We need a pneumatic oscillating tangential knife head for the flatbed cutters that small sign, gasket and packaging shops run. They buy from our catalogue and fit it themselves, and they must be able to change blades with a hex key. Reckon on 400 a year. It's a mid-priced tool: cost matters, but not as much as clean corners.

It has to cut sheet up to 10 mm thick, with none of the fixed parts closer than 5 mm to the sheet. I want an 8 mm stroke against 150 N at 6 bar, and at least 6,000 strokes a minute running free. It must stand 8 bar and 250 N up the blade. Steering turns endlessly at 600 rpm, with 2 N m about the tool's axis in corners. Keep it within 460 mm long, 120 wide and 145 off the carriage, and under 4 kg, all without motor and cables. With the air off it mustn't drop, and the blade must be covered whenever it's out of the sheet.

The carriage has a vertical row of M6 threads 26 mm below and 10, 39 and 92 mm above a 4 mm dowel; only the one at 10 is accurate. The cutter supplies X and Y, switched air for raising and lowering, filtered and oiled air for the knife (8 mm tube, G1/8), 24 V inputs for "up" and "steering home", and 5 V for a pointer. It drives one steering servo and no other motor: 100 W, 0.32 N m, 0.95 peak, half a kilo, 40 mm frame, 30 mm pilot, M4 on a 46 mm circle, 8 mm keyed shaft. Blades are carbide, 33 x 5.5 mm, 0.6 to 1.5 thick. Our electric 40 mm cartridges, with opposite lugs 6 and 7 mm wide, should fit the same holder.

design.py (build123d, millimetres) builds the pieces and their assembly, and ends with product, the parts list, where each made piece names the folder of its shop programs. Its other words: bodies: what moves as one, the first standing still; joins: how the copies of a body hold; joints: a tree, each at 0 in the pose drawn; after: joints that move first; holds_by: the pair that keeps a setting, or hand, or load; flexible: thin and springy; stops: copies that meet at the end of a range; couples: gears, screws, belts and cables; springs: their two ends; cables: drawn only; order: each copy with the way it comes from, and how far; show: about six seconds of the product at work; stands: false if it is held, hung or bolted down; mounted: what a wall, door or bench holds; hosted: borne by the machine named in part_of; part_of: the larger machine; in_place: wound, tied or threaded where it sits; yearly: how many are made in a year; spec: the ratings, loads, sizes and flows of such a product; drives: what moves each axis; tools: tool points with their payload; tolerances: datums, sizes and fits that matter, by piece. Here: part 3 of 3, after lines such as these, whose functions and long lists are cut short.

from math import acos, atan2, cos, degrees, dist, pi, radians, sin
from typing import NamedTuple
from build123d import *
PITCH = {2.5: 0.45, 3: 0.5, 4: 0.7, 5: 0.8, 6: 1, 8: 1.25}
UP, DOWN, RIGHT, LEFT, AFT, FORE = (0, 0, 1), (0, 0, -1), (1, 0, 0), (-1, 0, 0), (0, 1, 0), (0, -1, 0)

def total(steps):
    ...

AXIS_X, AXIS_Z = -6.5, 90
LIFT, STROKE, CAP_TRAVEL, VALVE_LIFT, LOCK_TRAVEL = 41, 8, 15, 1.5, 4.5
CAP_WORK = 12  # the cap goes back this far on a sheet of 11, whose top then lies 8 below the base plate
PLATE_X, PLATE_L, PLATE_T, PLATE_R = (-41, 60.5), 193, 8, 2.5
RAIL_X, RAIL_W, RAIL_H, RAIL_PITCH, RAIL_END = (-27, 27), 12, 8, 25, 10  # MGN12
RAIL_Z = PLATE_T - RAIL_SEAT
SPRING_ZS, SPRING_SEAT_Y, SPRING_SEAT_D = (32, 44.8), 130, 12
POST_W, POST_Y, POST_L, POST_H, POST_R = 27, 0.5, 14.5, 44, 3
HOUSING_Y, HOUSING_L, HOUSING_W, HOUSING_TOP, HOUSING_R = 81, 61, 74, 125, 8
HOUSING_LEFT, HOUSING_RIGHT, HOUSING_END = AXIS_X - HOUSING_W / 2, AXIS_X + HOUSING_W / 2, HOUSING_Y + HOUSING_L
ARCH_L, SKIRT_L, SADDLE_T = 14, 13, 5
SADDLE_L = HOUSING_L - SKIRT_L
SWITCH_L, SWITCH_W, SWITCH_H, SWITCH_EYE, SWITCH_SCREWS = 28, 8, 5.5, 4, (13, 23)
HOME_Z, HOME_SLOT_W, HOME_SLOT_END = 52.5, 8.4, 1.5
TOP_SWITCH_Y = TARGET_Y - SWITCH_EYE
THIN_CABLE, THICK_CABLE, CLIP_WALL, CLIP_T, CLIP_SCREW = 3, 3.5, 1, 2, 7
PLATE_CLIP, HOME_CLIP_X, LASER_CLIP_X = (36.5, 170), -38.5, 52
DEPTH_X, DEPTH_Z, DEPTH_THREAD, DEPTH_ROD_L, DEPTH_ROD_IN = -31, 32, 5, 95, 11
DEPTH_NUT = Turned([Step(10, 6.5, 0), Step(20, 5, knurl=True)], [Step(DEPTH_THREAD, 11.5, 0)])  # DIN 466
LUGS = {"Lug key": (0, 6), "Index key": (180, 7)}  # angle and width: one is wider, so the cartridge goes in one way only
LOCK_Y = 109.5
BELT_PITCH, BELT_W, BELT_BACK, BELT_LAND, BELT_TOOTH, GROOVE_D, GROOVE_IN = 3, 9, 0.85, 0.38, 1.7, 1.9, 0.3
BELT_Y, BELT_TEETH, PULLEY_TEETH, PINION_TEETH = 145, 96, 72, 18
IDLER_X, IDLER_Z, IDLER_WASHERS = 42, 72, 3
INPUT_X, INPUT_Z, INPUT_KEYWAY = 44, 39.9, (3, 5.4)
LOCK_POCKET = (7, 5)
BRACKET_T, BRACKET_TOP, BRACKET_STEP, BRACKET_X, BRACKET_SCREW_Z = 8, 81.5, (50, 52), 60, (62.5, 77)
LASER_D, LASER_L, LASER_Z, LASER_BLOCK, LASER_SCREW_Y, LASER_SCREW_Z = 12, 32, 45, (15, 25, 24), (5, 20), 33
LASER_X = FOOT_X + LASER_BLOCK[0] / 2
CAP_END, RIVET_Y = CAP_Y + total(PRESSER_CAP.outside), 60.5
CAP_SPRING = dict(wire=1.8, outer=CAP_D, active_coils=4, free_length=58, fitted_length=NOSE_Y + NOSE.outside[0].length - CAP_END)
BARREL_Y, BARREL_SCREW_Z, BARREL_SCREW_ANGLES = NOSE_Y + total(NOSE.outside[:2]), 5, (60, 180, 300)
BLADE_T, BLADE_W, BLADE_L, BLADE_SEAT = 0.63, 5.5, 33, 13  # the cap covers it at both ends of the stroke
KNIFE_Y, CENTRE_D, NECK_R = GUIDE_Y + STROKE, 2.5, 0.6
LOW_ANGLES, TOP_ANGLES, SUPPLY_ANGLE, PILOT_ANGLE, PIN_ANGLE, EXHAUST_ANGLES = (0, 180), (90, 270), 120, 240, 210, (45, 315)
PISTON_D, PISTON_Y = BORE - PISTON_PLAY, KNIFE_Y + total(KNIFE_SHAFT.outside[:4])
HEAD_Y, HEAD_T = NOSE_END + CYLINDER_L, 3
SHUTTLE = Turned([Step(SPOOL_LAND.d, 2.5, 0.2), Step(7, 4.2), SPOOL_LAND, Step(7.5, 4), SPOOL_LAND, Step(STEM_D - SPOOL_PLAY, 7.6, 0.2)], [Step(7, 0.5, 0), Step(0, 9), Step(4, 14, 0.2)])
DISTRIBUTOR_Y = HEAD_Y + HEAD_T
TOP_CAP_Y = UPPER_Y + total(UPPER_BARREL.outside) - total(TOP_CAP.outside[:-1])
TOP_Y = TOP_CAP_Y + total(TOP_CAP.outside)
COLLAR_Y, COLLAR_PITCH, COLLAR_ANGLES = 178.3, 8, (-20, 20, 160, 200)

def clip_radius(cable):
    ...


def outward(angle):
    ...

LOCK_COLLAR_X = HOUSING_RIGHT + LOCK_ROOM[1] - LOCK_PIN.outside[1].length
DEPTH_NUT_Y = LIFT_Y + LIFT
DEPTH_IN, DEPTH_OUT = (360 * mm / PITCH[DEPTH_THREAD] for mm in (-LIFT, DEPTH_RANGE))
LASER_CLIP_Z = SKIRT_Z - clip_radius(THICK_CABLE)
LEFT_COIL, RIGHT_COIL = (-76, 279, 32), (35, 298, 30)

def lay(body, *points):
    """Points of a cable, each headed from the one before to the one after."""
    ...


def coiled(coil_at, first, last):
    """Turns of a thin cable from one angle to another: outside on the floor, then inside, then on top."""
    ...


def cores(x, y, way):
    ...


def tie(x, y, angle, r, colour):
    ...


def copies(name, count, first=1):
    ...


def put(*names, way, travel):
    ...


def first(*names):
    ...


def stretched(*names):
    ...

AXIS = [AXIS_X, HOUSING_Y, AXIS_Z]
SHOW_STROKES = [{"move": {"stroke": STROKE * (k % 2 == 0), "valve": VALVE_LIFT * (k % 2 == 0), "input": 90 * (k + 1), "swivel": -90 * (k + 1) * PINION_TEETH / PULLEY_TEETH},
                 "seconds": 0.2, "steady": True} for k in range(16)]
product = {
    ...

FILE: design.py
    "joints": [
        {"name": "lift", "type": "slide", "on": "frame", "moves": "slide", "at": [RAIL_X[1], HOUSING_Y + SKIRT_L + SADDLE_L / 2, RAIL_Z + RAIL_H / 2], "axis": FORE, "range": [0, LIFT]},
        {"name": "depth lock", "type": "screw", "on": "slide", "moves": "lock nut", "at": [DEPTH_X, DEPTH_NUT_Y + total(DEPTH_NUT.outside), DEPTH_Z], "axis": AFT,
         "pitch": PITCH[DEPTH_THREAD], "range": [0, DEPTH_OUT], "holds_by": ["Lock nut-1", "Depth nut-1"]},
        {"name": "depth", "type": "screw", "on": "slide", "moves": "depth nut", "at": [DEPTH_X, DEPTH_NUT_Y, DEPTH_Z], "axis": AFT,
         "pitch": PITCH[DEPTH_THREAD], "range": [DEPTH_IN, DEPTH_OUT], "after": {"depth lock": DEPTH_OUT}, "holds_by": ["Lock nut-1", "Depth nut-1"]},
        {"name": "input", "type": "hinge", "on": "slide", "moves": "input", "at": [INPUT_X, BELT_Y + BELT_W / 2, INPUT_Z], "axis": AFT, "hosted": True},
        {"name": "steer", "type": "hinge", "on": "slide", "moves": "spindle", "at": AXIS, "axis": AFT},
        *({"name": f"idler {k}", "type": "hinge", "on": "slide", "moves": f"idler {k}", "at": [IDLER_X, BELT_Y + k * BELT_W / 3, IDLER_Z], "axis": AFT} for k in (1, 2)),
        {"name": "stroke", "type": "slide", "on": "spindle", "moves": "knife", "at": [AXIS_X, PISTON_Y, AXIS_Z], "axis": FORE, "range": [0, STROKE]},
        {"name": "valve", "type": "slide", "on": "spindle", "moves": "shuttle", "at": [AXIS_X, DISTRIBUTOR_Y + total(SHUTTLE.outside[:3]), AXIS_Z], "axis": AFT, "range": [0, VALVE_LIFT], "holds_by": "load"},
        {"name": "presser", "type": "slide", "on": "spindle", "moves": "presser", "at": [AXIS_X, RIVET_Y, AXIS_Z], "axis": AFT, "range": [0, CAP_TRAVEL]},
        {"name": "swivel", "type": "hinge", "on": "spindle", "moves": "elbow", "at": [AXIS_X, TOP_Y, AXIS_Z], "axis": AFT, "holds_by": "hand"},  # the air hose holds it
        {"name": "lock", "type": "slide", "on": "slide", "moves": "lock", "at": [HOUSING_RIGHT, LOCK_Y, AXIS_Z], "axis": LEFT, "range": [0, LOCK_TRAVEL]},
    ],
    "stops": [{"joint": joint, "at": at, "between": list(between)} for joint, at, *between in (
        ("lift", 0, "Lift rod-1", "Lift cylinder-1"), ("lift", LIFT, "Depth nut-1", "Cylinder flange-1"),
        ("depth", DEPTH_IN, "Depth nut-1", "Cylinder flange-1"), ("depth lock", 0, "Lock nut-1", "Depth nut-1"),
        ("stroke", 0, "Piston-1", "Bumper-2"), ("stroke", STROKE, "Piston-1", "Bumper-1"),
        ("valve", 0, "Shuttle-1", "Cylinder head-1"), ("valve", VALVE_LIFT, "Shuttle-1", "Distributor-1"),
        ("presser", 0, "Presser cap-1", "Stop screw-1"), ("presser", CAP_TRAVEL, "Presser cap-1", "Nose-1"),
        ("lock", 0, "Lock pin-1", "Lock body-1"), ("lock", LOCK_TRAVEL, "Lock pin-1", "Sleeve-1"))],
    "couples": [{"follows": "steer", "drive": "input", "between": ["Pulley-1", "Drive pulley-1"], "belt": "Belt-1", "ratio": PINION_TEETH / PULLEY_TEETH},
                *({"follows": f"idler {k}", "drive": "input", "between": [f"Idler outer ring-{k}", "Drive pulley-1"], "belt": "Belt-1", "crossed": True} for k in (1, 2))],
    "springs": [
        *({"copy": f"Return spring-{k}", "from": ["frame", [0, POST_Y + POST_L, z]], "to": ["slide", [0, SPRING_SEAT_Y, z]]} for k, z in enumerate(SPRING_ZS, 1)),
        {"copy": "Cap spring-1", "from": ["presser", [AXIS_X, CAP_END, AXIS_Z]], "to": ["spindle", [AXIS_X, CAP_END + CAP_SPRING["fitted_length"], AXIS_Z]]},
        {"copy": "Lock spring-1", "from": ["slide", [HOUSING_RIGHT - LOCK_POCKET[1], LOCK_Y, AXIS_Z]], "to": ["lock", [LOCK_COLLAR_X, LOCK_Y, AXIS_Z]]},
    ],
    # The steering motor is the cutter's: 0.32 N m, 0.95 at most, geared 4:1. Lift: two pistons of 25 at 6 bar, 8 at most; 247 N on the way up, from one.
    # Stroke: bore 20 at 6 bar, 8 at most; it stalls near 170 N and starts again when the load goes. Running free it makes about 7,300 strokes
    # a minute at 6 bar and 7,800 at 8 bar, and turns some 0.1 to 0.5 short of each bumper; against 60 N it makes 5,700.
    "drives": [{"joint": "lift", "by": ["Lift cylinder-1", "Lift rod-1"], "rated": 542, "peak": 722, "speed": 200},
               {"joint": "stroke", "by": ["Cylinder-1", "Piston-1"], "rated": 188, "peak": 250, "speed": 1900}],
    "tools": [{"on": "Blade-1", "at": [AXIS_X, KNIFE_Y + BLADE_SEAT - BLADE_L, AXIS_Z], "payload_kg": 0}],

    # 24 V, 30 mA, from the cutter's input board: the home switch by the left cable, the top switch by the thin right one (brown +, blue 0 V, black signal).
    # 5 V, 40 mA, from the cutter's laser output: the pointer by the thick cable.
    # Air: 6 bar, about 245 L/min, through the cutter's filter and oiler to the elbow; 6 bar through its 5/2 valve and throttles to the lift cylinder's two ports.
    # The cutter's stop button vents both lines and disables its steering driver; the return springs then keep the slide from dropping.
    "cables": [
        {"d": THIN_CABLE, "finish": "black rubber", "through": [
            *lay("slide", (AXIS_X + SWITCH_EYE - SWITCH_L, HOUSING_END - SWITCH_H / 2, HOME_Z),
                 *((HOME_CLIP_X + x, HOUSING_END - SWITCH_H + clip_radius(THIN_CABLE), HOME_Z) for x in (3, -3, -5)), (-48.7, 140.2, 52.5), (-53, 143.5, 52.3),
                 (-55.3, 149, 51.3), (-55, 162, 44)),
            *lay("frame", (-51, 190, 22), (-45, 220, 5), (-48, 240, 1.5), (-62, 246, 1.5), *coiled(LEFT_COIL, 250, -920), (-84, 315, 4), (-73, 319, 1.5))]},
        {"d": THIN_CABLE, "finish": "black rubber", "through": lay(
            "frame", *((0, TOP_SWITCH_Y + SWITCH_L + y, PLATE_T + SWITCH_H / 2) for y in (0, 2)), (5, 138, 10.5), (11.5, 144.5, 10), (19, 148.3, 10), (27.5, 152.5, 10), (33.8, 157.3, 10.3),
            *((PLATE_CLIP[0], PLATE_CLIP[1] + y, PLATE_T + clip_radius(THIN_CABLE)) for y in (-6, -3, 3, 6)), (37, 187, 10), (37.2, 195, 9.5), (38, 212, 3), (44, 244, 1.5), (56, 268, 1.5),
            *coiled(RIGHT_COIL, -10, 1120), (34, 331, 4), (15, 337, 1.5))},
        {"d": THICK_CABLE, "finish": "black rubber", "through": [
            *lay("slide", *((LASER_X, HOUSING_Y + LASER_L + y, LASER_Z) for y in (0, 0.5)), (48.7, 117.2, 44.2), (49, 120.7, 41.9), (49.4, 123, 38.4), (49.9, 123.8, 34.2),
                 (50.8, 124, 26), (51.3, 124.8, 21.8), (51.7, 127.1, 18.4), (LASER_CLIP_X, 130.6, 16.1), *((LASER_CLIP_X, HOUSING_END - BRACKET_T / 2 + y, LASER_CLIP_Z) for y in (-3, 3, 6))),
            *lay("frame", (51.5, 160, 11), (51, 180, 10), (53, 196, 9.5), (64, 218, 2), (79, 238, 2), (90, 251, 2), (110, 255, 2), (135, 253, 2), (160, 245, 2), (176, 246, 2), (180, 258, 2), (166, 263, 2), (135, 257, 2),
                 (108, 249, 5), (88, 252, 5), (83, 266, 2), (94, 275, 2), (112, 265, 2), (135, 252, 5.5), (150, 241, 5), (168, 235, 2), (182, 243, 2), (183, 259, 5), (166, 267, 2), (135, 256, 5.5),
                 (110, 253, 8), (92, 256, 7), (88, 268, 5), (98, 278, 2), (116, 268, 5), (135, 254, 9), (156, 250, 5), (172, 250, 5), (171, 260, 5), (154, 260, 5), (135, 259, 8), (118, 270, 8), (101, 284, 2))]},
        *cores(-73, 319, 1), *cores(15, 337, -1),
        tie(-107, 270, 15, 5, "red plastic"), tie(62, 313, 28, 5, "red plastic"), tie(135, 255, 90, 7, "black plastic"),
        {"d": 1, "finish": "red plastic", "through": lay("frame", (66, 315, 5), (62, 326, 2), (56, 339, 0.6))},
    ],
    "order": [
        first("Base plate"),
        put(*copies("Rail", 2), way=UP, travel=20),
        put(*copies("Rail screw", 12), way=UP, travel=20),
        put(*copies("Ball block", 2), way=AFT, travel=60),
        put("Top switch", "Cable clip", way=UP, travel=20),
        put(*copies("Switch screw", 2), "Clip screw", way=UP, travel=20),
        # The saddle is screwed down while the blocks stand on their rails, which lines them up
        {"group": "saddle", "steps": [first("Saddle"), put("Switch target", way=DOWN, travel=15)]},
        put("@saddle", way=UP, travel=20),
        put(*copies("Block screw", 8), way=UP, travel=15),
        {"group": "lifter", "steps": [first("Cylinder flange"), put("Lift cylinder", "Lift rod", way=AFT, travel=20), put(*copies("Cylinder bolt", 3), way=FORE, travel=30),
                                      put("Rod link", way=FORE, travel=30)]},
        put("@lifter", way=UP, travel=30),
        put(*copies("Flange screw", 3), way=DOWN, travel=20),
        {"group": "spindle", "steps": [
            first("Sleeve"), put("Main inner ring-1", "Main outer ring-1", way=AFT, travel=95), put("Spacer", way=AFT, travel=90),
            put("Spacer set screw", way=outward(180), travel=15), put("Outer spacer", way=AFT, travel=90), put("Main inner ring-2", "Main outer ring-2", way=AFT, travel=50)]},
        {"group": "pulley", "steps": [first("Pulley"), put("Home flag", way=FORE, travel=15), put(*copies("Flag screw", 2), way=FORE, travel=15)]},
        {"group": "pointer", "steps": [first("Laser block"), put("Laser", "Laser lens barrel", "Laser focus ring", way=FORE, travel=45), put("Laser set screw", way=DOWN, travel=20)]},
        {"group": "slide", "steps": [
            first("Housing"), put(*copies("Saddle dowel", 2), way=DOWN, travel=20),
            put("@spindle", way=FORE, travel=100), put("Cover", way=FORE, travel=15), put(*copies("Cover screw", 4), way=FORE, travel=20),
            put("Home switch", "Cable clip-2", way=AFT, travel=45), put(*copies("Switch screw", 2, 3), "Clip screw-2", way=AFT, travel=45),
            put("@pulley", way=AFT, travel=45), put("Pulley set screw-1", way=outward(0), travel=25), put("Pulley set screw-2", way=outward(270), travel=25),
            put("Ring nut", way=AFT, travel=25), put("Lock ring", way=AFT, travel=20), put("Drive pulley", way=AFT, travel=50),
            {"put": ["Belt-1"], "in_place": "wound"},  # the endless belt is laid round the drive pulley and slipped over the big one
            put("Side bracket", way=RIGHT, travel=30), put(*copies("Bracket screw", 2), way=RIGHT, travel=35), put("Laser clip", way=DOWN, travel=15), put("Clip screw-3", way=DOWN, travel=15),
            *(put(washer, way=AFT, travel=50) for washer in copies("Idler washer", IDLER_WASHERS)),
            *(put(f"Idler inner ring-{k}", f"Idler outer ring-{k}", way=AFT, travel=50) for k in (1, 2)), put("Idler washer-4", way=AFT, travel=50), put("Idler screw", way=AFT, travel=60),
            put("Motor bracket", way=AFT, travel=50), put(*copies("Motor bracket screw", 2), way=AFT, travel=50),
            put("Lock spring", way=RIGHT, travel=40), put("Lock pin", way=RIGHT, travel=45), put("Lock body", way=RIGHT, travel=35), put(*copies("Lock screw", 2), way=RIGHT, travel=40),
            put("@pointer", way=RIGHT, travel=25), put(*copies("Laser block screw", 2), way=RIGHT, travel=30), put("Stay rod", way=AFT, travel=60)]},
        # The housing comes down on its dowels and over the link's head; its screws go in through the base plate
        put("@slide", way=UP, travel=60),
        put(*copies("Saddle screw", 4), way=DOWN, travel=35),
        put("Depth rod", way=AFT, travel=100),
        put("Depth nut", way=AFT, travel=30),
        put("Lock nut", way=AFT, travel=20),
        put(*copies("Return spring", 2), way=FORE, travel=140),
        {"group": "post", "steps": [first("Spring block"), put(*copies("Spring rod", 2), way=AFT, travel=20)]},
        put("@post", way=FORE, travel=90),
        put(*copies("Spring block screw", 2), way=UP, travel=40),
        {"group": "knife", "steps": [first("Knife shaft"), put("Blade clip", way=FORE, travel=25), put("Blade", way=FORE, travel=20), put("Blade screw", way=outward(0), travel=20)]},
        {"group": "piston", "steps": [first("Piston"), stretched("Ring expander-1"), stretched("Piston ring-1")]},
        {"group": "head", "steps": [first("Cylinder head"), put("Stack dowel-2", way=AFT, travel=20)]},
        {"group": "inlet", "steps": [first("Inlet tube"), stretched(*copies("Tube seal", 2))]},
        {"group": "top", "steps": [first("Top cap"), stretched("Barrel seal-2"), put("Silencer", way=FORE, travel=15)]},
        {"group": "presser", "steps": [first("Presser cap"), put("Glide foot", way=FORE, travel=15), put("Guide rivet", way=outward(0), travel=15)]},
        # The key pins are pressed while the barrel is empty, with a mandrel in its bore as the anvil
        {"group": "barrel", "steps": [
            first("Lower barrel"), *(put(key, way=outward(a), travel=15) for key, (a, _) in LUGS.items()), put("Press ring", way=AFT, travel=60), put("Height collar", way=AFT, travel=50),
            *(put(f"Collar screw-{k + 1}", way=outward(a), travel=12) for k, a in enumerate(COLLAR_ANGLES)),
            *(put(f"Key pin-{k + 1}", way=outward(a), travel=8) for k, (a, _) in enumerate(LUGS.values()))]},
        {"group": "cartridge", "steps": [
            first("Nose"), put("Shaft bush", "Stack dowel", way=AFT, travel=55), put("Oil screw", way=outward(SUPPLY_ANGLE), travel=15), put("Duct plug", way=outward(PILOT_ANGLE), travel=15),
            put("@knife", way=FORE, travel=90), put("Knife guide", way=FORE, travel=40), put(*copies("Knife guide screw", 2), way=FORE, travel=45),
            put("Cylinder", way=AFT, travel=30), put("Bumper-1", way=AFT, travel=25), put("@piston", way=AFT, travel=15), put("Bumper-2", way=AFT, travel=10),
            put("@head", way=AFT, travel=15), put("Shuttle", way=AFT, travel=15),
            put("Distributor", way=AFT, travel=30), put("Valve tube", way=AFT, travel=70), put("@barrel", way=AFT, travel=85),
            *(put(f"Barrel screw-{k + 1}", way=outward(a), travel=15) for k, a in enumerate(BARREL_SCREW_ANGLES)),
            put("@inlet", way=AFT, travel=75), stretched("Barrel seal-1"), put("Upper barrel", way=AFT, travel=125), put("Grip sleeve", way=AFT, travel=115), put("@top", way=AFT, travel=25),
            put("Cap spring", way=FORE, travel=85), put("@presser", way=FORE, travel=50), put("Stop screw", way=outward(180), travel=15)]},
        put("@cartridge", way=AFT, travel=210),
        put("Swivel stud", "Air elbow", "Release collar", way=AFT, travel=20),
    ],
    "show": [{"move": {"lift": LIFT - CAP_WORK}, "seconds": 0.5}, {"move": {"lift": LIFT, "presser": CAP_WORK}, "seconds": 0.7}, *SHOW_STROKES,
             {"move": {"lift": LIFT - CAP_WORK, "presser": 0}, "seconds": 0.7}, {"move": {"lift": 0}, "seconds": 0.5}],
    "spec": {
        "grams": 3800,
        "volts": 24,
        "mates": [["Top cap-1", "G1/8"], ["Motor bracket-1", "PCD 46"]],
        "loads": [{"on": "Knife shaft-1", "newtons": 250, "way": AFT}, {"joint": "steer", "newton_metres": 2}, {"in": "Cylinder-1", "bar": 8}, {"in": "Inlet tube-1", "bar": 8}],
        "work": [{"drive": "stroke", "by": "fluid", "out": "stroke", "travel": STROKE, "newtons": 150, "rated": 188}],
        "flows": [{"of": "air", "bar": 8, "in": [AXIS_X, TOP_Y + 10, AXIS_Z], "out": [AXIS_X, HEAD_Y - 1, AXIS_Z],
                   "open": {"stroke": STROKE / 2, "valve": 0}, "shut": {"stroke": STROKE / 2, "valve": VALVE_LIFT}, "bore": 2.4},
                  {"of": "air", "bar": 8, "in": [AXIS_X, HEAD_Y - 1, AXIS_Z], "out": [AXIS_X + 12, TOP_CAP_Y - 5, AXIS_Z],
                   "open": {"stroke": STROKE / 2, "valve": VALVE_LIFT}, "shut": {"stroke": STROKE / 2, "valve": 0}, "bore": 2.4}],
    },
}
